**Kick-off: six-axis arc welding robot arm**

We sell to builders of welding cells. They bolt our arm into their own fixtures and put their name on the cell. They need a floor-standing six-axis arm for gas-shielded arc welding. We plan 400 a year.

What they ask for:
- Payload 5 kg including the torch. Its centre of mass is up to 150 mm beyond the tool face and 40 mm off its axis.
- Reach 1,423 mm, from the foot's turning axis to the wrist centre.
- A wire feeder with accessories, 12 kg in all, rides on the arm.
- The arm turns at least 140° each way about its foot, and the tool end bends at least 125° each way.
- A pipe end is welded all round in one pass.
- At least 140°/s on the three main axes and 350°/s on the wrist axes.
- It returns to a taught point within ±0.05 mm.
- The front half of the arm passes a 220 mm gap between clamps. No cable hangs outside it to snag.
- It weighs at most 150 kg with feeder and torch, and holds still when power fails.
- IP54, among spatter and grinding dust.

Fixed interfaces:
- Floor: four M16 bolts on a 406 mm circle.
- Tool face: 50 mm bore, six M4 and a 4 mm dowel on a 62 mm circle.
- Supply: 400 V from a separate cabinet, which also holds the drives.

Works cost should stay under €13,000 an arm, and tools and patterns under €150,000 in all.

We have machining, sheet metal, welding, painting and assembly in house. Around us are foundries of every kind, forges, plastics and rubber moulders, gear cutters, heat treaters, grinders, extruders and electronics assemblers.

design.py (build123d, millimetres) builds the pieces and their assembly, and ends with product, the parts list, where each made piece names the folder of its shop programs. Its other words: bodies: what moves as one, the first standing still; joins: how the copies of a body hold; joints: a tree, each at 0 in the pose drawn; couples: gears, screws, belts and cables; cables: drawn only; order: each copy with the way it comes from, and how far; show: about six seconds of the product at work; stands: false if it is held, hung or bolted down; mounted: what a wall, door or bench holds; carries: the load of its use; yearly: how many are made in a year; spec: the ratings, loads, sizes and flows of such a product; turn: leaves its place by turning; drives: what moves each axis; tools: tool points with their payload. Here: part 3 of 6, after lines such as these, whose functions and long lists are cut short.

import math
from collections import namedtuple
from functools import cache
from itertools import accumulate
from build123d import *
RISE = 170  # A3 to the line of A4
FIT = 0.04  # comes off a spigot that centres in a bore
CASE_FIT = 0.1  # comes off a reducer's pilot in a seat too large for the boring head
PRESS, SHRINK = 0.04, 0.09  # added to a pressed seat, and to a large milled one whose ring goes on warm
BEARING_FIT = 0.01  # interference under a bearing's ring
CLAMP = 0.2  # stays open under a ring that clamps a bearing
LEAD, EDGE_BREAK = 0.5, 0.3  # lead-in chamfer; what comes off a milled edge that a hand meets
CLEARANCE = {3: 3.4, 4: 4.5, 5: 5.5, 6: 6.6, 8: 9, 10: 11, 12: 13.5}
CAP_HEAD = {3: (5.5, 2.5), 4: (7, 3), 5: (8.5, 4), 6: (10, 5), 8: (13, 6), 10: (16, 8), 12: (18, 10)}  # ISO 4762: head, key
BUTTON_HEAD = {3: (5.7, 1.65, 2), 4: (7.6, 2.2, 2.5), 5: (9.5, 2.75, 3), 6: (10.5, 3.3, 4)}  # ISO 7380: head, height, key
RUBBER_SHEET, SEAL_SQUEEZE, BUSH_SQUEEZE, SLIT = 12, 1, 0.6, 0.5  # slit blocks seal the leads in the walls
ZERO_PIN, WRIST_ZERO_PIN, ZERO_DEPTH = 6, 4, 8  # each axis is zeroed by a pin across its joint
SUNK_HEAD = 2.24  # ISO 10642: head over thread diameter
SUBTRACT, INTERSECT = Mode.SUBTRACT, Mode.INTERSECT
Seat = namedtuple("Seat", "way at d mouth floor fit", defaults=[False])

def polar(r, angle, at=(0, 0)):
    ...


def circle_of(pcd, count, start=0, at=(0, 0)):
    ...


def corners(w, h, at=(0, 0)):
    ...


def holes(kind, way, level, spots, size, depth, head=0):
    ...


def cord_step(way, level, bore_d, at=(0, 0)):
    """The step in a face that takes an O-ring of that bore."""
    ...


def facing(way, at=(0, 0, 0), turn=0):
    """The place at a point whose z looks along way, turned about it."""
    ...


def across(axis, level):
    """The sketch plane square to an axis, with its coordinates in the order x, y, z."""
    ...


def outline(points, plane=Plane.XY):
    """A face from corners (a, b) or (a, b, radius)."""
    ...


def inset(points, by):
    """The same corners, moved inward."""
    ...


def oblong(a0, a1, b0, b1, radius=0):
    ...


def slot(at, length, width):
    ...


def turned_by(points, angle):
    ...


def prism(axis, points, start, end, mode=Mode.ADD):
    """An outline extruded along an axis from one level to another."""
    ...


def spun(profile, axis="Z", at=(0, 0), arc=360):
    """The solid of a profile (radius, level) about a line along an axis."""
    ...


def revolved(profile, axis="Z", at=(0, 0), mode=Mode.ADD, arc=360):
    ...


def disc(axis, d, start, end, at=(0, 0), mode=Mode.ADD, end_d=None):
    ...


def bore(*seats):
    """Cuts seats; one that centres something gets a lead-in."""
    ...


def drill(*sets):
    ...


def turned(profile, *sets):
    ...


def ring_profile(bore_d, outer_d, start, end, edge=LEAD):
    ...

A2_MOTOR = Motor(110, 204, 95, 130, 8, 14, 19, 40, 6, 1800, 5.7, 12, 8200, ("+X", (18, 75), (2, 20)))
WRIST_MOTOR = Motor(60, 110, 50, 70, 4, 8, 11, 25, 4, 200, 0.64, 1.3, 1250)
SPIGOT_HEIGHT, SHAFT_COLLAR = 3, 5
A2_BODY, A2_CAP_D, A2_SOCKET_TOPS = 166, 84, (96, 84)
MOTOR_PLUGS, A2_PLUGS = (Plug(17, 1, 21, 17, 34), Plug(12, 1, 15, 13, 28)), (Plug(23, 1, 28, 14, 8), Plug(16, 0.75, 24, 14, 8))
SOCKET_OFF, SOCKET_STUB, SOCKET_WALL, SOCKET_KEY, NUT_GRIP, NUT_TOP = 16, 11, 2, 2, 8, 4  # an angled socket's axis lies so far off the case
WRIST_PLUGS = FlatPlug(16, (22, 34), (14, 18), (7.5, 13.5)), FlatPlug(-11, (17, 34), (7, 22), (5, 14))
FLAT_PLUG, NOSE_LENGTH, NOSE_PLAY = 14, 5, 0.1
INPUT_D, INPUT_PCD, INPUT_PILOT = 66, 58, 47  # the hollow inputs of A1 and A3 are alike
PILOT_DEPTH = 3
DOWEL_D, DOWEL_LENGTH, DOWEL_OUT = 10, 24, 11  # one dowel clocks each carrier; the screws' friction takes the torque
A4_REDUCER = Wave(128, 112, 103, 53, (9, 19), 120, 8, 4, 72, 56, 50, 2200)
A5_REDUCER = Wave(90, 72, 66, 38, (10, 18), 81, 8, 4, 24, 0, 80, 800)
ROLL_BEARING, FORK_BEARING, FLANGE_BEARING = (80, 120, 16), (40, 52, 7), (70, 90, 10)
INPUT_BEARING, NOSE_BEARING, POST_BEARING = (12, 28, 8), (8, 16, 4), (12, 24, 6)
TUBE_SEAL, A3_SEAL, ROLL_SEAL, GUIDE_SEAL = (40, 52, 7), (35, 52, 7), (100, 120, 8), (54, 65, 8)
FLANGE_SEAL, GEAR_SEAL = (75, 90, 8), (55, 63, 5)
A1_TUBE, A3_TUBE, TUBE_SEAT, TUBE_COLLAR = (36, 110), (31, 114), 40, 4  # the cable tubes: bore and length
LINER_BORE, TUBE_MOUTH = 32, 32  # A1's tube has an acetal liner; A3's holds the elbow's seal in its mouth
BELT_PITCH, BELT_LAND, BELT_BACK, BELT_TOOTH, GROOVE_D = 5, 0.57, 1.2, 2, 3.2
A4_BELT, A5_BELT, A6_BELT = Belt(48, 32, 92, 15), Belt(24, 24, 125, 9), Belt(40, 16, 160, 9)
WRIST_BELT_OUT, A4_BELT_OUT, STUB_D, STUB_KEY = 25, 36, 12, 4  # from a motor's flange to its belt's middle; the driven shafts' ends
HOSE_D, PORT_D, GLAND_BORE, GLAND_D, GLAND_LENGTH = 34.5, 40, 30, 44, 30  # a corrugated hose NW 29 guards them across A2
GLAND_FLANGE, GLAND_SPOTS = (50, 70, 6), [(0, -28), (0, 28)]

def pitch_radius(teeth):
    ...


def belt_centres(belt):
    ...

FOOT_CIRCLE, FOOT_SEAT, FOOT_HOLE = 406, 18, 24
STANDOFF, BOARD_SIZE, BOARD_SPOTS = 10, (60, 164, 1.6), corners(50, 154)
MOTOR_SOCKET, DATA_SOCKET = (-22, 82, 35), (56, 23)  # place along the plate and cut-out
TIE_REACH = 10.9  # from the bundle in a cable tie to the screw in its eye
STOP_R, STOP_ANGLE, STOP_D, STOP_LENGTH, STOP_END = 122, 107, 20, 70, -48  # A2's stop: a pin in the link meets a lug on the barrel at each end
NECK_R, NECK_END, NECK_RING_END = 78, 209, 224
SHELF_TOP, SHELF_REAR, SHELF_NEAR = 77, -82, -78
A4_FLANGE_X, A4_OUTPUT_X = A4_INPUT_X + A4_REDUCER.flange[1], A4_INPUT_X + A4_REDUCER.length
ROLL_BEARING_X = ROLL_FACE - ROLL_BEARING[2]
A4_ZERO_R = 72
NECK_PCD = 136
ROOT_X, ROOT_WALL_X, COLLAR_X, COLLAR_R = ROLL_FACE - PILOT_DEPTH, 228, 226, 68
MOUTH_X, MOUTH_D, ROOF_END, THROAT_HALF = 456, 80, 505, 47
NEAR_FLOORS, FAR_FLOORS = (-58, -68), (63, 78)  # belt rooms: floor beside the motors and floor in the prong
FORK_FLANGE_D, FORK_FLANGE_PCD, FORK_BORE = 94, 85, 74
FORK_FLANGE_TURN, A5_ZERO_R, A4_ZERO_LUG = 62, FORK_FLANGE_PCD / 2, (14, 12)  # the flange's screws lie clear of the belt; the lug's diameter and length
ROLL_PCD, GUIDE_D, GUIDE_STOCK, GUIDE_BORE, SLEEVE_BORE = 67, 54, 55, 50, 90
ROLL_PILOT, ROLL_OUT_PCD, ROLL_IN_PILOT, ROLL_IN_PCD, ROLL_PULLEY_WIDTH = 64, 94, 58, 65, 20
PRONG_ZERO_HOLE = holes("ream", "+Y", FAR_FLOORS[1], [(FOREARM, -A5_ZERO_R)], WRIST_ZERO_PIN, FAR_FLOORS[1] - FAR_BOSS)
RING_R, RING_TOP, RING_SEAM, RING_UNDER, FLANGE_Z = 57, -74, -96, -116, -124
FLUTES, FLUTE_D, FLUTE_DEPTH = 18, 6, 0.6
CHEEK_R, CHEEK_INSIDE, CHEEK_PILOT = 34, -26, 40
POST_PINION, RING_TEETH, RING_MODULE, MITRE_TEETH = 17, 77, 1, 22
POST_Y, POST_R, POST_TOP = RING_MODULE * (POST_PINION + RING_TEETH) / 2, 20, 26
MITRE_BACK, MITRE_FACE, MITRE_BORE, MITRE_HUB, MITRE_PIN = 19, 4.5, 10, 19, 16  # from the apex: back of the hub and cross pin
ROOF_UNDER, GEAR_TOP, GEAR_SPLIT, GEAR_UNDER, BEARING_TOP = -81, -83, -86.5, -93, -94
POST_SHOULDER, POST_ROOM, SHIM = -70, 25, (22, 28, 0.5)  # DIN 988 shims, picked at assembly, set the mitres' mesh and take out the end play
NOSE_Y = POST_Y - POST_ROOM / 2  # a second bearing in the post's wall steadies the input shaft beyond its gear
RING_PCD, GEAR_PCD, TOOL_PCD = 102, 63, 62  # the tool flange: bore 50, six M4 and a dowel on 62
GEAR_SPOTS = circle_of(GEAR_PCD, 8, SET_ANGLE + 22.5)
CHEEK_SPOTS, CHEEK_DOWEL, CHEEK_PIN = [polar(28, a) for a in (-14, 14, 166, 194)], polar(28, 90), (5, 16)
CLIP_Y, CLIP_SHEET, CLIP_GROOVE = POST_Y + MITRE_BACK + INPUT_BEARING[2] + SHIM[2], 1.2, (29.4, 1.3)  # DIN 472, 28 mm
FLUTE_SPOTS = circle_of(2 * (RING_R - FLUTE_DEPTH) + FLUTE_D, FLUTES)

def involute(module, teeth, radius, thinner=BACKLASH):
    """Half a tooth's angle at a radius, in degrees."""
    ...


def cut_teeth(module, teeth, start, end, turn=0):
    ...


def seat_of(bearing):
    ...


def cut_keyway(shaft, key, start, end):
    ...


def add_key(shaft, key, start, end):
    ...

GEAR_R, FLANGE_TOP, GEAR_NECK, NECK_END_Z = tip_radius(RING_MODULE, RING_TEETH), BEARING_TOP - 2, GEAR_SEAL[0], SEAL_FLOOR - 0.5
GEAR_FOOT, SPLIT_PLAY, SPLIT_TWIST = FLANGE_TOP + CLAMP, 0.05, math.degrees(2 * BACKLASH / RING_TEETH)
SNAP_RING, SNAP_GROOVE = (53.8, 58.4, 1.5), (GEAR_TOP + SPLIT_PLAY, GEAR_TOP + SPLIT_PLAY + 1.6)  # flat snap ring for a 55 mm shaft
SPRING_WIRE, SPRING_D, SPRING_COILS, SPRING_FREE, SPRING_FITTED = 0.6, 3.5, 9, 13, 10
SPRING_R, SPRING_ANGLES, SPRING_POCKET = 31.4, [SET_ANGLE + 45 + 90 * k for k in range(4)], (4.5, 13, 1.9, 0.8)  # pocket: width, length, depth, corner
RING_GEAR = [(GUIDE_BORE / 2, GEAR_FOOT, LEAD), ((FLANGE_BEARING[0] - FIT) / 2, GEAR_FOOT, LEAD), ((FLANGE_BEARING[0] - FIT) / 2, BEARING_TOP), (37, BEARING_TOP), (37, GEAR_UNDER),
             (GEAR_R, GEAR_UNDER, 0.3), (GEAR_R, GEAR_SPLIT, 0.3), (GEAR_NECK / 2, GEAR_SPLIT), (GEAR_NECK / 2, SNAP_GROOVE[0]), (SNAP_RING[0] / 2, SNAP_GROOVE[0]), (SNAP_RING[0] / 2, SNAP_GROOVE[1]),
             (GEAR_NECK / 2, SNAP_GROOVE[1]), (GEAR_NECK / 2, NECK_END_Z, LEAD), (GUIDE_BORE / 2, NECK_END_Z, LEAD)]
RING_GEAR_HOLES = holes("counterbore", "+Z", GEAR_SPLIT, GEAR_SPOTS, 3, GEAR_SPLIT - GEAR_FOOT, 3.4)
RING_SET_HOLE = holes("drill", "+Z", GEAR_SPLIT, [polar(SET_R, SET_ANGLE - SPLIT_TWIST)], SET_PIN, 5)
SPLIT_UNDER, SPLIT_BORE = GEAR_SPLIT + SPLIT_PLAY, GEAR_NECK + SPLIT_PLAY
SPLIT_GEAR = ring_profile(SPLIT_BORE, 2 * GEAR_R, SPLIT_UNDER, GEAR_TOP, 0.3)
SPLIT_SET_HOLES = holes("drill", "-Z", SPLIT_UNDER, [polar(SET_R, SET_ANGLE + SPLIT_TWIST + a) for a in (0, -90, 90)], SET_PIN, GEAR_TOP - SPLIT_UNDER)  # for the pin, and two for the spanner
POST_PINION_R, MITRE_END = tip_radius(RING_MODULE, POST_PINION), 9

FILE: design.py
PINION_SHAFT = [(0, GEAR_UNDER), (POST_PINION_R, GEAR_UNDER, 0.3), (POST_PINION_R, GEAR_TOP + 0.5, 0.3), (7, GEAR_TOP + 0.5), (7, POST_SHOULDER), (seat_of(POST_BEARING), POST_SHOULDER),
                (seat_of(POST_BEARING), -MITRE_BACK - 0.2, 0.3), ((MITRE_BORE - FIT) / 2, -MITRE_BACK - 0.2), ((MITRE_BORE - FIT) / 2, -MITRE_END, LEAD), (0, -MITRE_END)]
COLLAR_START, COLLAR_END, STUB_END, SHAFT_NOSE = MITRE_BACK + INPUT_BEARING[2], 33, 43, NOSE_Y - NOSE_BEARING[2] - POST_Y
INPUT_SHAFT = [(0, SHAFT_NOSE), ((NOSE_BEARING[0] - FIT / 2) / 2, SHAFT_NOSE, LEAD), ((NOSE_BEARING[0] - FIT / 2) / 2, MITRE_END), ((MITRE_BORE - FIT) / 2, MITRE_END, LEAD), ((MITRE_BORE - FIT) / 2, MITRE_BACK + 0.2),
               (seat_of(INPUT_BEARING), MITRE_BACK + 0.2, 0.3), (seat_of(INPUT_BEARING), COLLAR_START), (7.5, COLLAR_START), (7.5, COLLAR_END, 0.3), ((STUB_D - FIT) / 2, COLLAR_END), ((STUB_D - FIT) / 2, STUB_END, LEAD), (0, STUB_END)]
STUB_THREAD = holes("tap", "+Z", STUB_END, [(0, 0)], 4, 9)
KEY_SEAT = (COLLAR_END + 1.5, STUB_END - 0.5, STUB_D / 2 - 2.5)  # from, to, floor
MITRE_PIN_D, MITRE_PIN_LENGTH, MITRE_BACKLASH = 3, 16, 0.01  # the mitres are lapped as a pair


def spring_pockets(way):
    """The pockets of one half of the ring gear; they are longer than the springs in one way round."""
    width, length, _, corner = SPRING_POCKET
    ends = sorted((-way * SPRING_FITTED / 2, way * (length - SPRING_FITTED / 2)))
    return [turned_by(oblong(SPRING_R - width / 2, SPRING_R + width / 2, *ends, corner), angle) for angle in SPRING_ANGLES]


def pin_hole(z):
    return holes("drill", "+Y", MITRE_HUB / 2, [(0, z)], MITRE_PIN_D, MITRE_HUB)


def make_ring_gear():
    with BuildPart() as gear:
        revolved(RING_GEAR)
        drill(RING_GEAR_HOLES, RING_SET_HOLE)
        for pocket in spring_pockets(1):
            prism("Z", pocket, GEAR_SPLIT, GEAR_SPLIT - SPRING_POCKET[2], SUBTRACT)
        cut_teeth(RING_MODULE, RING_TEETH, GEAR_UNDER, GEAR_SPLIT, -SPLIT_TWIST)
    return gear.part


def make_split_gear():
    with BuildPart() as gear:
        revolved(SPLIT_GEAR)
        drill(SPLIT_SET_HOLES)
        for pocket in spring_pockets(-1):
            prism("Z", pocket, SPLIT_UNDER, SPLIT_UNDER + SPRING_POCKET[2], SUBTRACT)
        cut_teeth(RING_MODULE, RING_TEETH, SPLIT_UNDER, GEAR_TOP, SPLIT_TWIST)
    return gear.part


def make_gear_spring():
    with BuildPart() as spring:
        disc("Z", SPRING_D, 0, SPRING_FITTED)
        disc("Z", SPRING_D - 2 * SPRING_WIRE, 0, SPRING_FITTED, mode=SUBTRACT)
    return spring.part


def make_pinion_shaft():
    with BuildPart() as shaft:
        revolved(PINION_SHAFT)
        drill(pin_hole(-MITRE_PIN))
        cut_teeth(RING_MODULE, POST_PINION, GEAR_UNDER, GEAR_TOP + 0.5)
    return shaft.part


def make_input_shaft():
    with BuildPart() as shaft:
        revolved(INPUT_SHAFT)
        drill(pin_hole(MITRE_PIN), STUB_THREAD)
        with BuildSketch(across("X", KEY_SEAT[2])):
            with Locations((0, (KEY_SEAT[0] + KEY_SEAT[1]) / 2)):
                SlotOverall(KEY_SEAT[1] - KEY_SEAT[0], STUB_KEY, rotation=90)
        extrude(amount=STUB_KEY, mode=SUBTRACT)
    return shaft.part


def make_parallel_key():
    with BuildPart() as key:
        with BuildSketch(across("X", KEY_SEAT[2])):
            with Locations((0, (KEY_SEAT[0] + KEY_SEAT[1]) / 2)):
                SlotOverall(KEY_SEAT[1] - KEY_SEAT[0], STUB_KEY, rotation=90)
        extrude(amount=STUB_KEY)
    return key.part


def make_mitre_gear():
    """A ground mitre gear of module 1. The cones' apex is the origin, and the hub lies above it."""
    pitch, lean = MITRE_TEETH / 2, math.sqrt(0.5)
    virtual, toe = MITRE_TEETH / lean, 1 - MITRE_FACE * lean / pitch
    on_cone = lambda h, side, share: Vector(pitch + h * lean, side, pitch - h * lean) * share
    flank = [(h, (virtual / 2 + h) * math.radians(involute(1, virtual, virtual / 2 + h, MITRE_BACKLASH))) for h in (-1.4, -0.8, 0, 0.5, 0.95)]
    section = [*flank, *[(h, -w) for h, w in flank[::-1]]]
    tooth = Solid.make_loft([Wire.make_polygon([on_cone(h, w, share) for h, w in section]) for share in (0.995, toe + 0.005)], ruled=True)
    heel, nose = on_cone(-1.25, 0, 1), on_cone(-1.25, 0, toe)
    with BuildPart() as gear:
        revolved([(MITRE_BORE / 2, MITRE_END), (nose.X - 0.6, MITRE_END), (nose.X, nose.Z), (heel.X, heel.Z), (MITRE_HUB / 2, heel.Z + 0.7), (MITRE_HUB / 2, MITRE_BACK, 0.3), (MITRE_BORE / 2, MITRE_BACK)])
        add([tooth.moved(Rot(0, 0, 360 * k / MITRE_TEETH)) for k in range(MITRE_TEETH)])
        drill(pin_hole(MITRE_PIN))
    return gear.part


# ================================================================ Belts and pulleys
def groove_spots(teeth):
    return circle_of(2 * (pitch_radius(teeth) - BELT_LAND - 0.6), teeth)


def cut_grooves(teeth, start, end):
    """Round-bottomed grooves, one of them on +x."""
    r = math.hypot(*groove_spots(teeth)[0])
    slot = Solid.extrude(outline([(r - GROOVE_D / 2, -GROOVE_D / 2, 1.55), (r + 2, -GROOVE_D / 2), (r + 2, GROOVE_D / 2), (r - GROOVE_D / 2, GROOVE_D / 2, 1.55)], across("Z", start)), (0, 0, end - start))
    add([slot.moved(Rot(0, 0, 360 * k / teeth)) for k in range(teeth)], mode=SUBTRACT)


def pulley(teeth, width, shaft, key, start, end, middle, screw, inner=True, outer=False):
    """A stock pulley with an inner flange, an outer one or both, keyed on a shaft that it covers from start to end, and screwed to its end."""
    r, low, high = pitch_radius(teeth) - BELT_LAND, middle - width / 2 - 0.6, middle + width / 2 + 0.6
    hub, web = min(shaft / 2 + 5, r - 2.5), end + 2.5
    under = [(hub, low - 1), (r + 2.5, low - 1), (r + 2.5, low), (r, low)] if inner else [(hub, low), (r, low)]
    over = [(r, high), (r + 2.5, high), (r + 2.5, high + 1)] if outer else [(r, high)]
    top = [(BUTTON_HEAD[screw][0] / 2 + 1, over[-1][1]), (BUTTON_HEAD[screw][0] / 2 + 1, web)]
    with BuildPart() as wheel:
        revolved([(shaft / 2, start), (hub, start), *under, *over, *top, (CLEARANCE[screw] / 2, web), (CLEARANCE[screw] / 2, end), (shaft / 2, end)])
        cut_keyway(shaft, key, start, end)
        cut_grooves(teeth, low, high)
    return wheel.part


def motor_pulley(belt, motor, middle, inner):
    """A wrist belt slides onto its driven pulley, which has the inner flange, and the motor's pulley, with the outer one, slides into it."""
    return pulley(belt.driver, belt.width, motor.shaft, motor.key, SHAFT_COLLAR + 0.5, motor.reach, middle, centre_screw(motor), inner, True)


A5_STUB, A5_BELT_Y, A6_BELT_Y = 8, NEAR_FLOORS[0] - WRIST_BELT_OUT, FAR_FLOORS[0] + WRIST_BELT_OUT
ROLL_PULLEY_R = pitch_radius(A4_BELT.driven) - BELT_LAND
ROLL_PULLEY = ring_profile(ROLL_IN_PILOT, 2 * ROLL_PULLEY_R, -ROLL_PULLEY_WIDTH, 0)
ROLL_PULLEY_HOLES = holes("drill", "-Z", -ROLL_PULLEY_WIDTH, circle_of(ROLL_IN_PCD, 6, 180 / A4_BELT.driven), CLEARANCE[3], ROLL_PULLEY_WIDTH)


def make_roll_pulley():
    with BuildPart() as wheel:
        revolved(ROLL_PULLEY)
        drill(ROLL_PULLEY_HOLES)
        cut_grooves(A4_BELT.driven, -ROLL_PULLEY_WIDTH, 0)
    return wheel.part


def belt_run(belt):
    """The driven pulley stands at the origin, the motor's along +x: their radii and distance, the runs' lean and length."""
    r1, r2, centres = pitch_radius(belt.driven), pitch_radius(belt.driver), belt_centres(belt)
    lean = math.asin((r1 - r2) / centres)
    return r1, r2, centres, lean, centres * math.cos(lean)


def belt_point(belt, s, h):
    """The point s along the loop, clockwise from the top of the driven pulley, and h outside the pitch line."""
    r1, r2, centres, lean, run = belt_run(belt)
    s, wrap = s % (belt.teeth * BELT_PITCH), r2 * (math.pi - 2 * lean)
    if s < run:
        return (r1 + h) * math.sin(lean) + s * math.cos(lean), (r1 + h) * math.cos(lean) - s * math.sin(lean)
    if s < run + wrap:
        return polar(r2 + h, 90 - math.degrees(lean + (s - run) / r2), (centres, 0))
    if s < 2 * run + wrap:
        s -= run + wrap
        return centres + (r2 + h) * math.sin(lean) - s * math.cos(lean), -(r2 + h) * math.cos(lean) - s * math.sin(lean)
    return polar(r1 + h, math.degrees(lean - (s - 2 * run - wrap) / r1) - 90)


def first_tooth(belt, groove):
    """Where along the loop a tooth lies, if the driven pulley has a groove at that angle from the line of centres."""
    r1, _, _, lean, _ = belt_run(belt)
    return r1 * (math.pi / 2 - lean - math.radians(groove)) % BELT_PITCH


def driver_turn(belt, groove):
    """The angle of a groove of the motor's pulley then, from the line of centres."""
    _, r2, _, lean, run = belt_run(belt)
    return 90 - math.degrees(lean + (first_tooth(belt, groove) - run) % BELT_PITCH / r2)


def toothed_belt(belt, groove):
    r1, r2, centres, lean, run = belt_run(belt)
    tooth = [(-1.45, 0), (-1.2, 1.2), (-0.5, BELT_TOOTH - 0.1), (0.5, BELT_TOOTH - 0.1), (1.2, 1.2), (1.45, 0)]
    inside = [belt_point(belt, first_tooth(belt, groove) + k * BELT_PITCH + s, 0.03 - BELT_LAND - h) for k in range(belt.teeth) for s, h in tooth]
    top1, top2 = belt_point(belt, 0, BELT_BACK), belt_point(belt, run, BELT_BACK)
    with BuildPart() as loop:
        with BuildLine() as back:
            Line(top1, top2)
            ThreePointArc(top2, (centres + r2 + BELT_BACK, 0), (top2[0], -top2[1]))
            Line((top2[0], -top2[1]), (top1[0], -top1[1]))
            ThreePointArc((top1[0], -top1[1]), (-r1 - BELT_BACK, 0), top1)
        extrude(Face(back.wire(), [Wire.make_polygon([(x, y, 0) for x, y in inside])]).moved(Pos(0, 0, -belt.width / 2)), amount=belt.width, dir=(0, 0, 1), clean=False)
    return loop.part


# ================================================================ Bought units
def centre_screw(motor):
    return {11: 4, 14: 5, 16: 6, 19: 6}[motor.shaft]


def shaft_thread(motor):
    return holes("tap", "+Z", motor.reach, [(0, 0)], centre_screw(motor), 2.5 * centre_screw(motor))


def motor_holes(motor):
    return holes("drill", "-Z", -motor.flange, circle_of(motor.pcd, 4, 45), CLEARANCE[motor.screw], motor.flange)


def round_plugs(motor):
    return A2_PLUGS if motor is A2_MOTOR else MOTOR_PLUGS


def plug_places(motor):
    """Where the power plug and the resolver plug bear on their sockets, with z out of them."""
    if motor is WRIST_MOTOR:
        return [facing("-Z", (plug.at, 0, -motor.length)) for plug in WRIST_PLUGS]
    way, *spots = motor.sockets
    if motor is A2_MOTOR:
        return [facing(way, (top - NUT_TOP, aside, ahead - motor.length)) for (aside, ahead), top in zip(spots, A2_SOCKET_TOPS)]
    return [facing(way, (motor.frame / 2 + SOCKET_OFF, aside, ahead - motor.length)) * Pos(0, 0, plug.nut / 2 + SOCKET_STUB) for (aside, ahead), plug in zip(spots, MOTOR_PLUGS)]


def socket_stub(plug):
    """A round socket's threaded end, with its key."""
    r, inside = plug.thread / 2, plug.thread / 2 - SOCKET_WALL
    with BuildPart() as stub:
        revolved([(0, -SOCKET_STUB), (r, -SOCKET_STUB), (r, 0, LEAD), (inside, 0), (inside, -NUT_GRIP), (0, -NUT_GRIP)])
        prism("Z", oblong(inside - 1, inside + 0.5, -SOCKET_KEY / 2, SOCKET_KEY / 2), -NUT_GRIP, -1)
    return stub.part


def round_plug(plug):
    """With its coupling nut, as screwed home."""
    r, nose, body = plug.thread / 2, plug.thread / 2 - SOCKET_WALL - NOSE_PLAY, plug.body / 2
    with BuildPart() as shell:
        revolved([(0, LEAD - NUT_GRIP), (nose, LEAD - NUT_GRIP, LEAD), (nose, 0), (r, 0), (r, -NUT_GRIP), (plug.nut / 2, -NUT_GRIP, LEAD), (plug.nut / 2, NUT_TOP, LEAD), (body, NUT_TOP), (body, plug.length, 2), (0, plug.length)])
        prism("Z", oblong(nose - 1, nose + 1, -SOCKET_KEY / 2 - NOSE_PLAY, SOCKET_KEY / 2 + NOSE_PLAY), -NUT_GRIP, 0, SUBTRACT)
    return shell.part


def flat_nose(plug):
    """A cut corner keys it."""
    w, h = (size / 2 for size in plug.nose)
    return [(-w, -h), (w, -h), (w, h), (2.5 - w, h), (-w, h - 2.5)]


def plug_bores(plug):
    x, y = plug.screw
    return holes("drill", "+Z", FLAT_PLUG, [(x, y), (-x, -y)], CLEARANCE[3], FLAT_PLUG)


def flat_plug(plug):
    """Its lead leaves along +y."""
    w, h = (size / 2 for size in plug.body)
    with BuildPart() as shell:
        prism("Z", oblong(-w, w, -h, h, 2), 0, FLAT_PLUG)
        prism("Z", inset(flat_nose(plug), NOSE_PLAY), LEAD - NOSE_LENGTH, 0)
        drill(plug_bores(plug))
    return shell.part


PLUG_THREADS = holes("tap", "-Z", -WRIST_MOTOR.length, [(plug.at + x, -y) for plug in WRIST_PLUGS for x, y, _ in plug_bores(plug).points], 3, 8)


def rotor_profile(motor, gap=0):
    core, hub = motor.frame / 4 + gap, motor.shaft / 2 + 2 + gap
    return [(0, 20 - motor.length - gap), (hub, 20 - motor.length - gap), (hub, -motor.length / 2 - gap), (core, -motor.length / 2 - gap), (core, gap - 20), (hub, gap - 20), (hub, SHAFT_COLLAR)]


def motor_case(motor):
    half, body = motor.frame / 2, A2_BODY if motor is A2_MOTOR else motor.length
    cut = 0.15 * motor.frame
    octagon = [(half, cut - half), (half, half - cut), (half - cut, half), (cut - half, half), (-half, half - cut), (-half, cut - half), (cut - half, -half), (half - cut, -half)]
    with BuildPart() as case:
        prism("Z", octagon, -body, -motor.flange)
        if motor is WRIST_MOTOR:
            chamfer(case.edges().group_by(Axis.Z)[0], 3)
        add([spun([(0, -body), (CAP_HEAD[motor.screw][0] / 2 + 1, -body), (CAP_HEAD[motor.screw][0] / 2 + 1, 0), (0, 0)], "Z", at) for at in circle_of(motor.pcd, 4, 45)], mode=SUBTRACT)
        prism("Z", oblong(-half, half, -half, half, 4), -motor.flange, 0)
        disc("Z", motor.spigot - FIT, 0, SPIGOT_HEIGHT)
        with BuildSketch(across("Z", 26 - body)):  # seam of the brake's housing
            Rectangle(motor.frame + 2, motor.frame + 2)
            Rectangle(motor.frame - 1.2, motor.frame - 1.2, mode=SUBTRACT)
        extrude(amount=1, mode=SUBTRACT)
        if motor is WRIST_MOTOR:
            add([Solid.extrude(outline(flat_nose(plug)), (0, 0, -NOSE_LENGTH)).moved(place) for plug, place in zip(WRIST_PLUGS, plug_places(motor))], mode=SUBTRACT)
            drill(PLUG_THREADS)
        else:
            if motor is A2_MOTOR:
                revolved([(0, -motor.length), (A2_CAP_D / 2, -motor.length, 5), (A2_CAP_D / 2, -body), (0, -body)])
            for (aside, ahead), plug, place in zip(motor.sockets[1:], round_plugs(motor), plug_places(motor)):
                at, r = (aside, ahead - motor.length), plug.nut / 2
                if motor is A2_MOTOR:
                    prism("X", oblong(aside - r - 3, aside + r + 3, at[1] - r - 3, at[1] + r + 3, 3), half - 15, half + 9)
                    disc("X", plug.nut - 3, half, place.position.X - SOCKET_STUB, at)
                else:
                    prism("X", oblong(aside - r, aside + r, at[1] - r, at[1] + r, 1), half, half + SOCKET_OFF + r)
                add(socket_stub(plug).moved(place))
        revolved([*rotor_profile(motor, 0.5), (0, SHAFT_COLLAR)], mode=SUBTRACT)
        drill(motor_holes(motor))
    return case.part


def motor_rotor(motor):
    r = (motor.shaft - FIT / 2) / 2
    with BuildPart() as rotor:
        revolved([*rotor_profile(motor), (r, SHAFT_COLLAR), (r, motor.reach, LEAD), (0, motor.reach)])
        add_key(motor.shaft, motor.key, SHAFT_COLLAR + 1, motor.reach - 1)
        drill(shaft_thread(motor))
    return rotor.part


def case_holes(unit):
    return holes("drill", "-Z", unit.flange[0], circle_of(unit.pcd, unit.count), CLEARANCE[unit.screw], unit.flange[1] - unit.flange[0])


def carrier_threads(unit):
    return holes("tap", "-Z", 0, circle_of(unit.out_pcd, unit.out_count), unit.out_screw, 2 * unit.out_screw + 2)


def dowel_spot(unit):
    return polar(unit.dowel_r, 180 / unit.out_count)


def input_threads(unit):
    return holes("tap", "+Z", unit.length, circle_of(INPUT_PCD, 6), 4, 11)


def o_ring_level(unit):
    return unit.flange[1] + 5

def reducer_case(unit):
    inner, body, middle, ring = unit.carrier / 2 + 0.06, (unit.body - CASE_FIT) / 2, unit.length / 2, o_ring_level(unit)
    return turned([(inner, 6), (body, 6, 1), (body, unit.flange[0]), (unit.outer / 2, unit.flange[0], 1), (unit.outer / 2, unit.flange[1], 1), (body, unit.flange[1]),
                   (body, ring - 1.4), (body - 1.6, ring - 1.4), (body - 1.6, ring + 1.4), (body, ring + 1.4), (body, unit.length - 4, 1), (inner, unit.length - 4),
                   (inner, middle + 9.84), (inner + 3, middle + 6.84), (inner + 3, middle - 6.84), (inner, middle - 9.84)], case_holes(unit))


def input_profile(unit, gap=0):
    if unit.hollow:
        side = [(25, 8), (25, unit.length - 18), (INPUT_D / 2, unit.length - 18)]
    else:
        side = [(17, 26)]
    r = side[-1][0] + gap
    return [*[(a + gap, z - gap) for a, z in side], (r, unit.length - 13 - gap), (r + 2, unit.length - 11 - gap), (r + 2, unit.length - 7 + gap), (r, unit.length - 5 + gap), (r, unit.length)]


def reducer_carrier(unit):
    r, middle, room = (unit.carrier - FIT) / 2, unit.length / 2, input_profile(unit, 0.06)
    pilot = (unit.carrier - CASE_FIT) / 2
    return turned([(unit.hollow / 2, 0), (pilot, 0, LEAD), (pilot, 5), (r, 5.5), (r, middle - 9.8), (r + 3, middle - 6.8), (r + 3, middle + 6.8), (r, middle + 9.8), (r, unit.length - 1), (room[-1][0], unit.length - 1),
                   *room[-2::-1], (unit.hollow / 2, room[0][1])], carrier_threads(unit), holes("ream", "-Z", 0, [dowel_spot(unit)], DOWEL_D, DOWEL_LENGTH - DOWEL_OUT))


def reducer_input(unit):
    side = input_profile(unit)
    with BuildPart() as hub:
        if unit.hollow:
            pilot = (INPUT_PILOT - FIT) / 2
            revolved([(unit.hollow / 2, side[0][1]), *side, (pilot, unit.length), (pilot, unit.length + 4, LEAD), (unit.hollow / 2, unit.length + 4)])
            drill(input_threads(unit))
        else:
            revolved([(A2_MOTOR.shaft / 2, side[0][1]), *side, (A2_MOTOR.shaft / 2, unit.length, LEAD)])
            cut_keyway(A2_MOTOR.shaft, A2_MOTOR.key, side[0][1], unit.length)
    return hub.part


A4_OUTPUT_THREADS = holes("tap", "+Z", A4_REDUCER.length, circle_of(ROLL_OUT_PCD, 8), 4, 10)
A4_INPUT_THREADS = holes("tap", "-Z", 0, circle_of(ROLL_IN_PCD, 6, 180 / A4_BELT.driven), 3, 6.5)
A5_OUTPUT_THREADS = holes("tap", "+Z", A5_REDUCER.length, CHEEK_SPOTS, 5, 11)
A5_OUTPUT_DOWEL = holes("ream", "+Z", A5_REDUCER.length, [(CHEEK_DOWEL[0], -CHEEK_DOWEL[1])], CHEEK_PIN[0] + 0.02, CHEEK_PIN[1] / 2 + 0.5)
A5_INPUT_THREAD = holes("tap", "-Z", -A5_STUB, [(0, 0)], 4, 10)


def wave_case(unit):
    body, top, cup = (unit.body - (CASE_FIT if unit.hollow else FIT)) / 2, unit.length - 9, unit.length - 17.5
    return turned([(unit.input / 2 + 0.5, 2), (body, 2, LEAD), (body, unit.flange[0]), (unit.outer / 2, unit.flange[0], LEAD), (unit.outer / 2, unit.flange[1], LEAD), (body, unit.flange[1]),
                   (body, top, LEAD), (unit.output / 2 + 0.5, top), (unit.output / 2 + 0.5, cup), (unit.input / 2 + 0.5, cup)], case_holes(unit))


def wave_output(unit):
    start, r = unit.length - 17, unit.output / 2
    if unit.hollow:
        centre = [(ROLL_PILOT / 2, unit.length, LEAD), (ROLL_PILOT / 2, unit.length - 4), (unit.hollow / 2, unit.length - 4), (unit.hollow / 2, start)]
    else:
        centre = [((CHEEK_PILOT - FIT) / 2, unit.length), ((CHEEK_PILOT - FIT) / 2, unit.length + 2, LEAD), (0, unit.length + 2), (0, start)]
    return turned([(r, start), (r, unit.length, LEAD), *centre], *([A4_OUTPUT_THREADS] if unit.hollow else [A5_OUTPUT_THREADS, A5_OUTPUT_DOWEL]))


def wave_input(unit):
    end, r = unit.length - 17.5, unit.input / 2
    with BuildPart() as generator:
        if unit.hollow:
            revolved([(unit.hollow / 2, -2), ((ROLL_IN_PILOT - FIT) / 2, -2), ((ROLL_IN_PILOT - FIT) / 2, 0), (r, 0), (r, end), (unit.hollow / 2, end)])
            drill(A4_INPUT_THREADS)
        else:
            revolved([(0, -A5_STUB), ((STUB_D - FIT) / 2, -A5_STUB, LEAD), ((STUB_D - FIT) / 2, 0), (r, 0), (r, end), (0, end)])
            add_key(STUB_D, STUB_KEY, 0.5 - A5_STUB, -0.5)
            drill(A5_INPUT_THREAD)
    return generator.part


def bearing_ring(size, outer):
    """One ring of a bearing, with its raceway; the outer one carries the rolling elements."""
    d, od, width = size
    middle, wall = (d + od) / 4, (od - d) / 2
    deep = min(0.12 * wall, 0.2 * width)
    if outer:
        return turned([(od / 2, 0, 0.3), (od / 2, width, 0.3), (od / 2 - 0.3 * wall, width), (od / 2 - 0.3 * wall, 0.8 * width), (d / 2 + 0.3 * wall + 0.1, width / 2 + deep), (d / 2 + 0.3 * wall - deep + 0.1, width / 2),
                       (d / 2 + 0.3 * wall + 0.1, width / 2 - deep), (od / 2 - 0.3 * wall, 0.2 * width), (od / 2 - 0.3 * wall, 0)])
    edge = middle - 0.2 * wall
    return turned([(d / 2, 0, 0.3), (edge, 0), (edge, width / 2 - deep), (edge - deep, width / 2), (edge, width / 2 + deep), (edge, width), (d / 2, width, 0.3)])


def lip_seal(size):
    """The air side lies on z = 0."""
    r, h, w = size[0] / 2, (size[1] - size[0]) / 2, size[2]
    section = [(0.93, 0), (1, 0.1), (1, 0.9), (0.93, 1), (0.74, 1), (0.72, 0.28), (0.36, 0.28), (0.36, 0.9), (0.23, 0.95), (0, 0.72), (0.2, 0.28), (0.22, 0)]
    return turned([(r + a * h, b * w) for a, b in section])


def o_ring(bore_d, cord):
    with BuildPart() as ring:
        Torus((bore_d + cord) / 2, cord / 2)
    return ring.part


def case_ring(unit):
    return o_ring(unit.body - 3.6, 2)


def dowel(d, length):
    return turned([(0, 0), (d / 2, 0, d / 10), (d / 2, length, d / 10), (0, length)])


def make_spring_pin():
    with BuildPart() as pin:
        revolved([(MITRE_PIN_D / 2 - 0.6, 0), (MITRE_PIN_D / 2, 0, 0.3), (MITRE_PIN_D / 2, MITRE_PIN_LENGTH, 0.3), (MITRE_PIN_D / 2 - 0.6, MITRE_PIN_LENGTH)], arc=345)
    return pin.part


def make_circlip():
    r, band, lug = CLIP_GROOVE[0] / 2, 2.9, 4.8
    with BuildPart() as clip:
        revolved([(r - band, 0), (r, 0), (r, CLIP_SHEET), (r - band, CLIP_SHEET)], arc=320)
        for angle in (9, 311):
            disc("Z", lug - 0.4, 0, CLIP_SHEET, polar(r - lug / 2 - 0.2, angle))
            disc("Z", 2, 0, CLIP_SHEET, polar(r - lug / 2 - 0.2, angle), SUBTRACT)
    return clip.part


def make_snap_ring():
    bore_d, outer_d, thickness = SNAP_RING
    with BuildPart() as ring:
        revolved([(bore_d / 2, 0), (outer_d / 2, 0), (outer_d / 2, thickness), (bore_d / 2, thickness)], arc=350)
    return ring.part


def sleeve(size):
    """A plain ring: bore, outside, length."""
    return turned([(size[0] / 2, 0), (size[1] / 2, 0), (size[1] / 2, size[2]), (size[0] / 2, size[2])])


@cache
def screw(standard, d, length):
    with BuildPart() as fastener:
        shank = [(0, -length), (d / 2, -length, min(0.12 * d, 0.6))]
        if standard == "ISO4762":
            (head, key), top = CAP_HEAD[d], d
            revolved([*shank, (d / 2, 0), (head / 2, 0), (head / 2, top, 0.09 * d), (0, top)])
        elif standard == "ISO7380":
            head, top, key = BUTTON_HEAD[d]
            revolved([*shank, (d / 2, 0), (head / 2, 0), (head / 2, 0.15 * top), (0.42 * head, 0.55 * top), (0.24 * head, top), (0, top)])
        elif standard == "ISO10642":
            top, key = 0, BUTTON_HEAD[d][2]
            revolved([*shank, (d / 2, (1 - SUNK_HEAD) * d / 2), (SUNK_HEAD * d / 2, 0), (0, 0)])
        else:
            top, key = 0, d / 2
            revolved([*shank, (d / 2, 0), (0, 0)])
        with BuildSketch(Plane.XY.offset(top)):
            RegularPolygon(key / 2, 6, major_radius=False)
        extrude(amount=-0.4 * d, mode=SUBTRACT)
    return fastener.part


STANDOFF_THREAD = holes("tap", "+Z", STANDOFF, [(0, 0)], 3, 6.5)


def make_standoff():
    with BuildPart() as post:
        with BuildSketch():
            RegularPolygon(2.75, 6, major_radius=False)
        extrude(amount=STANDOFF)
        disc("Z", 3, -5, 0)
        drill(STANDOFF_THREAD)
    return post.part


SOCKET_THREADS = holes("tap through", "-Z", 0, corners(96, 24), 4, 8)


def make_motor_socket():
    """A rectangular bulkhead socket with its locking pins."""
    _, w, h = MOTOR_SOCKET
    with BuildPart() as socket:
        prism("Z", oblong(-54, 54, -22, 22, 4), 0, 8)
        prism("Z", oblong(-w / 2 - 2, w / 2 + 2, -21, 21, 4), 8, 27)
        prism("Z", oblong(1 - w / 2, w / 2 - 1, 1 - h / 2, h / 2 - 1, 2), -16, 0)
        prism("Z", oblong(3 - w / 2, w / 2 - 3, 1 - h / 2, h / 2 - 1, 2), 17, 27, SUBTRACT)
        for x in (-22, 22):
            disc("Y", 6, -26, 26, (x, 12))
        drill(SOCKET_THREADS, holes("drill", "+Z", 17, [(3 * i, 6 * j) for i in range(-9, 10, 2) for j in (-1.5, -0.5, 0.5, 1.5)], 3, 8))
    return socket.part


def make_data_socket():
    r = (DATA_SOCKET[1] - 1) / 2
    return turned([(0, -14), (r, -14, LEAD), (r, 0), (15, 0), (15, 4), (11.5, 4), (11.5, 20, LEAD), (9.5, 20), (9.5, 10), (0, 10)])


def make_socket_nut():
    with BuildPart() as nut:
        with BuildSketch():
            RegularPolygon(14, 6, major_radius=False)
            Circle((DATA_SOCKET[1] - 1) / 2, mode=SUBTRACT)
        extrude(amount=4)
    return nut.part


GLAND_BORES = holes("drill", "+Z", GLAND_FLANGE[2], GLAND_SPOTS, CLEARANCE[5], GLAND_FLANGE[2])
TIE_WIDTH, TIE_STRAP, TIE_EYE = 4.8, 1.3, 1.9


def make_hose_gland():
    """A flanged fitting in two halves, with its gasket."""
    w, h, thickness = GLAND_FLANGE
    with BuildPart() as gland:
        prism("Z", oblong(-w / 2, w / 2, -h / 2, h / 2, w / 2 - 1), 0, thickness)
        revolved([(0, -4), (PORT_D / 2 - 0.2, -4, LEAD), (PORT_D / 2 - 0.2, 0), (GLAND_D / 2, 0), (GLAND_D / 2, GLAND_LENGTH, 2), (0, GLAND_LENGTH)])
        bore(Seat("+Z", (0, 0), GLAND_BORE, GLAND_LENGTH, -4))
        bore(Seat("+Z", (0, 0), HOSE_D + 0.3, GLAND_LENGTH, thickness, True))
        drill(GLAND_BORES)
    return gland.part


def eye_tie(w, h):
    """A cable tie round a bundle that runs along y. It lies on z = 0, with its screw eye on +x."""
    with BuildPart() as tie:
        prism("Y", oblong(-w / 2 - TIE_STRAP, w / 2 + TIE_STRAP, 0, h + 2 * TIE_STRAP, 2 + TIE_STRAP), -TIE_WIDTH / 2, TIE_WIDTH / 2)
        prism("Z", oblong(w / 2 - 1, w / 2 + 5.6, -4, 4), 0, 8)
        prism("Z", oblong(w / 2 + 1, w / 2 + TIE_REACH + 5.3, -5.3, 5.3, 3), 0, TIE_EYE)
        prism("Y", oblong(-w / 2, w / 2, TIE_STRAP, h + TIE_STRAP, 2), -6, 6, SUBTRACT)
        disc("Z", 5.3, 0, TIE_EYE, (w / 2 + TIE_REACH, 0), SUBTRACT)
    return tie.part


EARTH_WASHER, TERMINAL_SHEET, TERMINAL_END, TERMINAL_R = 1.2, 0.8, 11.3, 2


def make_earth_terminal():
    with BuildPart() as terminal:
        disc("Z", 9.5, 0, TERMINAL_SHEET)
        prism("Z", oblong(0, 7, -1.7, 1.7), 0, TERMINAL_SHEET)
        revolved(ring_profile(2.4, 2 * TERMINAL_R, 6.5, TERMINAL_END, 0.1), "X", (0, TERMINAL_R))
        disc("Z", 5.3, 0, TERMINAL_SHEET, mode=SUBTRACT)
    return terminal.part


# Wire feeder, in the elbow's coordinates: a flat motor on a gearbox with the feed rolls
FEEDER_AT, FEEDER_R, FEEDER_FOOT = (-232, 153), 64, oblong(-284, -132, -79, -22, 4)
BRACKET_SHEET, BRACKET_RADIUS = 3, 3
BRACKET_TOP = SHELF_TOP + BRACKET_SHEET
FEEDER_PAD, PAD_RIM, BUSH_D, BUSH_COLLAR = 4, 4, 9, 2  # the feeder is at welding potential: a wider pad and four bushes that enter it leave 6 mm of creepage
FEEDER_BASE, FEEDER_SPOTS = BRACKET_TOP + FEEDER_PAD, corners(76, 32, (-230, -50))
FEEDER_THREADS = holes("tap", "-Z", FEEDER_BASE, FEEDER_SPOTS, 6, 13)
INSULATING_BUSH = [(3.2, -BUSH_COLLAR), (9.5, -BUSH_COLLAR), (9.5, 0), (BUSH_D / 2 - 0.15, 0), (BUSH_D / 2 - 0.15, BRACKET_SHEET + FEEDER_PAD - 0.5), (3.2, BRACKET_SHEET + FEEDER_PAD - 0.5)]
FEEDER_OUTLET = (-140, 0, RISE)


def make_wire_feeder():
    x, z = FEEDER_AT
    with BuildPart() as feeder:
        prism("Z", FEEDER_FOOT, FEEDER_BASE, FEEDER_BASE + 4)
        prism("Y", [(x - 53, FEEDER_BASE + 2), (x + 62, FEEDER_BASE + 2), (x + 42, z - 40), (x - 44, z - 40)], -73, -26)
        revolved([(0, -81), (17, -81, 2), (19, -77), (FEEDER_R - 5, -75), (FEEDER_R, -70), (FEEDER_R, -58), (FEEDER_R - 8, -56), (FEEDER_R - 8, -10, 3), (42, -10), (42, 4, 2), (0, 4)], "Y", FEEDER_AT)
        add([spun([(0, -81), (6, -81, 2), (8, -75), (0, -75)], "Y", polar(32, a, FEEDER_AT)) for a in (-35, 5, 45, 85, 125, 165)])
        add([spun([(0, -56), (1.5, -56), (1.5, -14), (0, -14)], "Y", polar(FEEDER_R - 8, a, FEEDER_AT)) for a in (15, 45, 75, 135)])
        prism("Y", oblong(x - 10, x + 66, z - 28, z + 10, 3), 3, 22)  # gearbox
        revolved([(0, -13), (33, -13, 1.5), (33, -4, 1.5), (28, -4), (28, 4), (0, 4)], "Y", (x + 42, z - 10))  # flange of the drive roll's shaft
        prism("Y", oblong(x + 30, x + 62, z - 54, z - 32, 4), -44, -23)  # motor's plug
        prism("Y", oblong(x + 54, x + 86, z - 36, z + 26, 3), -9, 24)  # roll block
        disc("X", 16, x + 84, FEEDER_OUTLET[0], (0, RISE))
        disc("X", 10, x - 30, x - 8, (13, z))  # wire inlet
        revolved([(0, FEEDER_BASE + 2), (22, FEEDER_BASE + 2), (22, FEEDER_BASE + 7, 2), (9, FEEDER_BASE + 10), (9, FEEDER_BASE + 14, 1), (0, FEEDER_BASE + 14)], "Z", (-156, -48))  # welding terminal
        drill(FEEDER_THREADS)
    return feeder.part


# ================================================================ Turned pieces
FOOT_BUSH = [(9, 1, LEAD), ((FOOT_HOLE + PRESS) / 2, 1, LEAD), ((FOOT_HOLE + PRESS) / 2, FOOT_SEAT), (17.5, FOOT_SEAT), (17.5, FOOT_SEAT + 3, LEAD), (9, FOOT_SEAT + 3, 1)]  # for M16
TUBE_ROOT = [(24, -TUBE_COLLAR, LEAD), (24, 0), (TUBE_SEAT / 2 + PRESS, 0)]
CABLE_TUBE = [(A1_TUBE[0] / 2, -TUBE_COLLAR, 1.5), *TUBE_ROOT, (TUBE_SEAT / 2 + PRESS, 14), (TUBE_SEAL[0] / 2 - 0.03, 15), (TUBE_SEAL[0] / 2 - 0.03, A1_TUBE[1], 1), (A1_TUBE[0] / 2, A1_TUBE[1], LEAD)]
TUBE_LINER = [(LINER_BORE / 2, -TUBE_COLLAR - 1, 1.5), (A1_TUBE[0] / 2 + PRESS, -TUBE_COLLAR - 1, 0.3), (A1_TUBE[0] / 2 + PRESS, A1_TUBE[1]), (TUBE_SEAL[0] / 2 - 0.5, A1_TUBE[1]),
              (TUBE_SEAL[0] / 2 - 0.5, A1_TUBE[1] + 3, LEAD), (LINER_BORE / 2, A1_TUBE[1] + 3, 1.5)]  # it stands out at both ends, so that no lead touches the steel
MOUTH_FLOOR = A3_TUBE[1] + 1 - RUBBER_SHEET  # the seal stands out of the tube
A3_CABLE_TUBE = [(A3_TUBE[0] / 2, -TUBE_COLLAR, 2), *TUBE_ROOT, (TUBE_SEAT / 2 + PRESS, 12, LEAD), (A3_SEAL[0] / 2 - 0.03, 12), (A3_SEAL[0] / 2 - 0.03, A3_TUBE[1], 0.7),
                 (TUBE_MOUTH / 2, A3_TUBE[1], LEAD), (TUBE_MOUTH / 2, MOUTH_FLOOR), (A3_TUBE[0] / 2, MOUTH_FLOOR)]
STOP_PIN = [(0, 0), ((STOP_D - FIT) / 2, 0, 1), ((STOP_D - FIT) / 2, STOP_LENGTH, 1), (0, STOP_LENGTH)]
PIN_ZERO_HOLE = holes("ream", "+Z", STOP_LENGTH, [(0, 0)], ZERO_PIN, ZERO_DEPTH)
ROLL_HEAD, ROLL_SEAT, ROLL_END = ROLL_BEARING_X - A4_OUTPUT_X - 5, ROLL_BEARING_X - A4_OUTPUT_X, ROOT_X - CLAMP - A4_OUTPUT_X
ROLL_WAIST, ROLL_FLANGE, ROLL_BORE = 59, 5, GUIDE_D + 0.1  # the flange and its screws' domed heads stay behind the wrist leads' coil
ROLL_SHAFT = [(ROLL_BORE / 2, -PILOT_DEPTH, LEAD), ((ROLL_PILOT - FIT) / 2, -PILOT_DEPTH, LEAD), ((ROLL_PILOT - FIT) / 2, 0), (51, 0, LEAD), (51, ROLL_FLANGE), (ROLL_WAIST / 2, ROLL_FLANGE), (ROLL_WAIST / 2, ROLL_HEAD),
              (43, ROLL_HEAD), (43, ROLL_SEAT), (seat_of(ROLL_BEARING), ROLL_SEAT), (seat_of(ROLL_BEARING), ROLL_END, LEAD), (ROLL_BORE / 2, ROLL_END, LEAD)]
ROLL_SHAFT_HOLES = [holes("drill", "-Z", 0, circle_of(ROLL_OUT_PCD, 8), CLEARANCE[4], ROLL_FLANGE), holes("tap", "+Z", ROLL_END, circle_of(ROLL_PCD, 6), 6, 12)]
SLEEVE_LENGTH = 13  # a hardened and ground track for the roll seal
ROLL_SLEEVE = [(SLEEVE_BORE / 2, 0, LEAD), (ROLL_SEAL[0] / 2, 0, 1.5), (ROLL_SEAL[0] / 2, SLEEVE_LENGTH, LEAD), (SLEEVE_BORE / 2, SLEEVE_LENGTH, 1)]
NECK_RING_LENGTH = NECK_RING_END - NECK_END
NECK_RING = [(ROLL_BEARING[1] / 2, CLAMP, LEAD), (NECK_R - 0.5, CLAMP, LEAD), (NECK_R - 0.5, NECK_RING_LENGTH, 2), (ROLL_SEAL[1] / 2, NECK_RING_LENGTH, LEAD), (ROLL_SEAL[1] / 2, 5), (53, 5), (53, 2), (ROLL_BEARING[1] / 2, 2)]
NECK_RING_HOLES = holes("counterbore", "+Z", NECK_RING_LENGTH, circle_of(NECK_PCD, 8, 22.5), 5, NECK_RING_LENGTH - CLAMP, 5.5)
NECK_ZERO_HOLE = holes("ream", "+Z", NECK_RING_LENGTH, [(0, -A4_ZERO_R)], WRIST_ZERO_PIN, ZERO_DEPTH)
MOUTH_FOAM, MOUTH_SQUEEZED = 6, 4  # the collar presses a foam ring on the forearm's mouth, and guards the torch cable from the tube's edge
NOSE_R, NOSE_SEAT, NOSE_END, BELT_COVER = MOUTH_D / 2 + 5, 10, 15, 6
GUIDE_START, GUIDE_END = 16, MOUTH_X + MOUTH_SQUEEZED + NOSE_SEAT
GUIDE_STEP, GUIDE_LENGTH = A4_OUTPUT_X + ROLL_END - GUIDE_START, GUIDE_END - GUIDE_START  # turned up to the step, for the roll shaft and the seal
GUIDE_TUBE = [(GUIDE_BORE / 2, 0, LEAD), (GUIDE_D / 2, 0, LEAD), (GUIDE_D / 2, GUIDE_STEP), (GUIDE_STOCK / 2, GUIDE_STEP), (GUIDE_STOCK / 2, GUIDE_LENGTH, LEAD), (GUIDE_BORE / 2, GUIDE_LENGTH, LEAD)]
TUBE_COLLAR_RING = [(GUIDE_STOCK / 2 + 0.15, 0, 1), (NOSE_R, 0, LEAD), (NOSE_R, NOSE_END, 3), (GUIDE_BORE / 2, NOSE_END, 3), (GUIDE_BORE / 2, NOSE_SEAT), (GUIDE_STOCK / 2 + 0.15, NOSE_SEAT)]
COLLAR_THREAD = holes("tap through", "-Y", -NOSE_R, [(0, NOSE_SEAT / 2)], 4, NOSE_R - GUIDE_STOCK / 2 + 0.1)
FORK_SEAT = (FORK_BEARING[1] - 2 * BEARING_FIT) / 2
FORK_FLANGE = [(FORK_SEAT, 0, LEAD), ((FORK_BORE - FIT) / 2, 0, LEAD), ((FORK_BORE - FIT) / 2, 6), (FORK_FLANGE_D / 2, 6), (FORK_FLANGE_D / 2, 9, LEAD), (24.5, 9), (24.5, FORK_BEARING[2]), (FORK_SEAT, FORK_BEARING[2])]
FORK_FLANGE_BORES = holes("drill", "+Z", 9, circle_of(FORK_FLANGE_PCD, 4), CLEARANCE[4], 3)
FORK_ZERO_BORE = holes("drill", "+Z", 9, [polar(A5_ZERO_R, FORK_FLANGE_TURN + 90)], WRIST_ZERO_PIN + 1, 3)
ZERO_PLUG_D, ZERO_PLUG_LENGTH = WRIST_ZERO_PIN + 0.8, FORK_ZERO_BORE.depth + PRONG_ZERO_HOLE.depth  # it shuts A5's zeroing hole from the belt room
ZERO_PLUG = [(0, -ZERO_PLUG_LENGTH), (ZERO_PLUG_D / 2, -ZERO_PLUG_LENGTH, LEAD), (ZERO_PLUG_D / 2, 0), (4, 0), (4, 2, LEAD), (0, 2)]
POST_CAP = [(0, -6), ((POST_ROOM + PRESS) / 2, -6, LEAD), ((POST_ROOM + PRESS) / 2, 0), (POST_R, 0), (POST_R, 3, 1), (0, 3)]
SPACER = ring_profile(POST_BEARING[0] + 0.2, 15.5, POST_SHOULDER + POST_BEARING[2], -MITRE_BACK - POST_BEARING[2], 0.3)
BEARING_UNDER, SEAL_TOP, RING_FACE = BEARING_TOP - FLANGE_BEARING[2], RING_UNDER + FLANGE_SEAL[2] + 1, RING_SEAM - CLAMP
WRIST_CORD = 92  # bore of the O-ring that seals the grease room at the ring's seam
WRIST_STEP = cord_step("+Z", RING_SEAM, WRIST_CORD)
WRIST_RING = [(FLANGE_SEAL[1] / 2, RING_UNDER, LEAD), (RING_R, RING_UNDER, 1.5), (RING_R, RING_FACE), (WRIST_STEP.d / 2, RING_FACE), (WRIST_STEP.d / 2, WRIST_STEP.floor),
              (FLANGE_BEARING[1] / 2, WRIST_STEP.floor, LEAD), (FLANGE_BEARING[1] / 2, BEARING_UNDER), (42.5, BEARING_UNDER), (42.5, SEAL_TOP), (FLANGE_SEAL[1] / 2, SEAL_TOP)]
WRIST_RING_HOLES = [holes("counterbore", "-Z", RING_UNDER, circle_of(RING_PCD, 6), 4, RING_FACE - RING_UNDER, 5), holes("drill", "+Z", RING_FACE, FLUTE_SPOTS, FLUTE_D, RING_FACE - RING_UNDER),
                    holes("ream", "-Z", RING_UNDER, [(0, RING_PCD / 2)], WRIST_ZERO_PIN, ZERO_DEPTH)]
TOOL_FLANGE = [(GUIDE_BORE / 2, FLANGE_Z, LEAD), (FLANGE_SEAL[0] / 2, FLANGE_Z, 1), (FLANGE_SEAL[0] / 2, BEARING_UNDER), (seat_of(FLANGE_BEARING), BEARING_UNDER), (seat_of(FLANGE_BEARING), FLANGE_TOP, LEAD), (GUIDE_BORE / 2, FLANGE_TOP, LEAD)]
TOOL_DOWEL = polar(TOOL_PCD / 2, 30)
TOOL_FLANGE_HOLES = [holes("tap", "+Z", FLANGE_TOP, GEAR_SPOTS, 3, 8.5), holes("tap", "-Z", FLANGE_Z, circle_of(TOOL_PCD, 6), 4, 10), holes("ream", "-Z", FLANGE_Z, [TOOL_DOWEL], 4, 5)]
FLANGE_ZERO_HOLE = holes("ream", "+Y", FLANGE_SEAL[0] / 2, [(0, (FLANGE_Z + RING_UNDER) / 2)], WRIST_ZERO_PIN, 6)  # an angle gauge is pinned in this and in the ring's hole

# Torch: the fluted mount carries a bought holder with a collision sensor, and that a bought neck, bent back toward the robot.
# Two dowels and the neck's key clock it to the flange. All that can be touched is dead.
MOUNT_NECK, MOUNT_FLARE, MOUNT_SEAM, MOUNT_END, MOUNT_R, CONE_PILOT = -152, -166, -174, -186, 45, 80
CONE_PCD, CONE_DOWEL_ANGLE = 60, 90
CONE_SPOTS, CONE_DOWEL = [polar(CONE_PCD / 2, a) for a in (30, 150, 210, 330)], polar(CONE_PCD / 2, CONE_DOWEL_ANGLE)
TORCH_MOUNT = [(22.5, MOUNT_END, LEAD), ((CONE_PILOT - FIT) / 2, MOUNT_END, 1), ((CONE_PILOT - FIT) / 2, MOUNT_SEAM), (MOUNT_R, MOUNT_SEAM), (MOUNT_R, MOUNT_FLARE), (38, MOUNT_NECK),
               (38, FLANGE_Z, LEAD), ((GUIDE_BORE - FIT) / 2, FLANGE_Z), ((GUIDE_BORE - FIT) / 2, FLANGE_Z + 3, LEAD), (22.5, FLANGE_Z + 3, LEAD)]
TORCH_MOUNT_HOLES = [holes("counterbore", "-Z", MOUNT_END, circle_of(TOOL_PCD, 6), 4, FLANGE_Z - MOUNT_END, FLANGE_Z - MOUNT_END - 22), holes("ream", "+Z", FLANGE_Z, [TOOL_DOWEL], 4.02, 5.4),
                     holes("drill", "+Z", FLANGE_Z, circle_of(2 * 37.2 + FLUTE_D, 12, 15), FLUTE_D, FLANGE_Z - MOUNT_NECK - 2),
                     holes("tap", "-Z", MOUNT_END, CONE_SPOTS, 4, 12), holes("ream", "-Z", MOUNT_END, [CONE_DOWEL], 4, 5)]
CONE_END, CONE_FLOOR, BOOT_R, BOOT_SEAT, SPRING_LIP = -228, -212, 19, 3, MOUNT_END - 2
TORCH_CONE = [(17, CONE_END + BOOT_SEAT), (BOOT_R, CONE_END + BOOT_SEAT), (BOOT_R, CONE_END), (24, CONE_END), (35, CONE_END + 8), (MOUNT_R - 0.5, MOUNT_SEAM - 4), (MOUNT_R - 0.5, MOUNT_SEAM - 0.3, LEAD), (CONE_PILOT / 2, MOUNT_SEAM - 0.3, LEAD), (CONE_PILOT / 2, MOUNT_END),
              (15.5, MOUNT_END), (15.5, SPRING_LIP), (22, SPRING_LIP), (22, CONE_FLOOR), (14.5, CONE_FLOOR)]
CONE_HOLES = holes("counterbore", "-Z", CONE_END, CONE_SPOTS, 4, MOUNT_END - CONE_END, MOUNT_END - CONE_END - 10)
CONE_SLOT, CONE_SLOT_DEPTH = turned_by(slot((CONE_PCD / 2, 0), 5, 4.02), CONE_DOWEL_ANGLE), 5.4  # along the radius: the pilot alone centres the cone

SENSOR_PUSH, HOLDER_R, BOOT_WALL = 6, 13, 1.2
NECK_D, NECK_BORE, CONDUCTOR_D, GAS_WAY = 16, 14.5, 12.5, 7
HOLDER_TOP, CORE_END, HOLDER_END, SOCKET_END, NUT, NUT_THREAD = -203, -250, -260, -270, (26, 18), (22, 1.5)
# The welding current crosses a cone. The union nut pushes the neck's shoulder, which stays clear of the socket's end; the outer tube pushes
# the insulation's head, and that the conductor's cone into the core's mouth. The cone also sets the O-ring's squeeze.
CONTACT_R, CONTACT_LENGTH, CONTACT_BACK, NECK_TUBE_TOP, SHOULDER_TOP, CORE_R = 7.75, 4, CORE_END - 2, CORE_END - 6, SOCKET_END - 0.6, 9
NECK_TOP, NECK_SHOULDER, NECK_KEY, GAS_RING = CORE_END + 12, (20, 3), (3, 8), (8, 2)
RING_SEAT, NUT_END = NECK_TOP + 0.8 * GAS_RING[1], HOLDER_END - 0.5 - NUT[1]
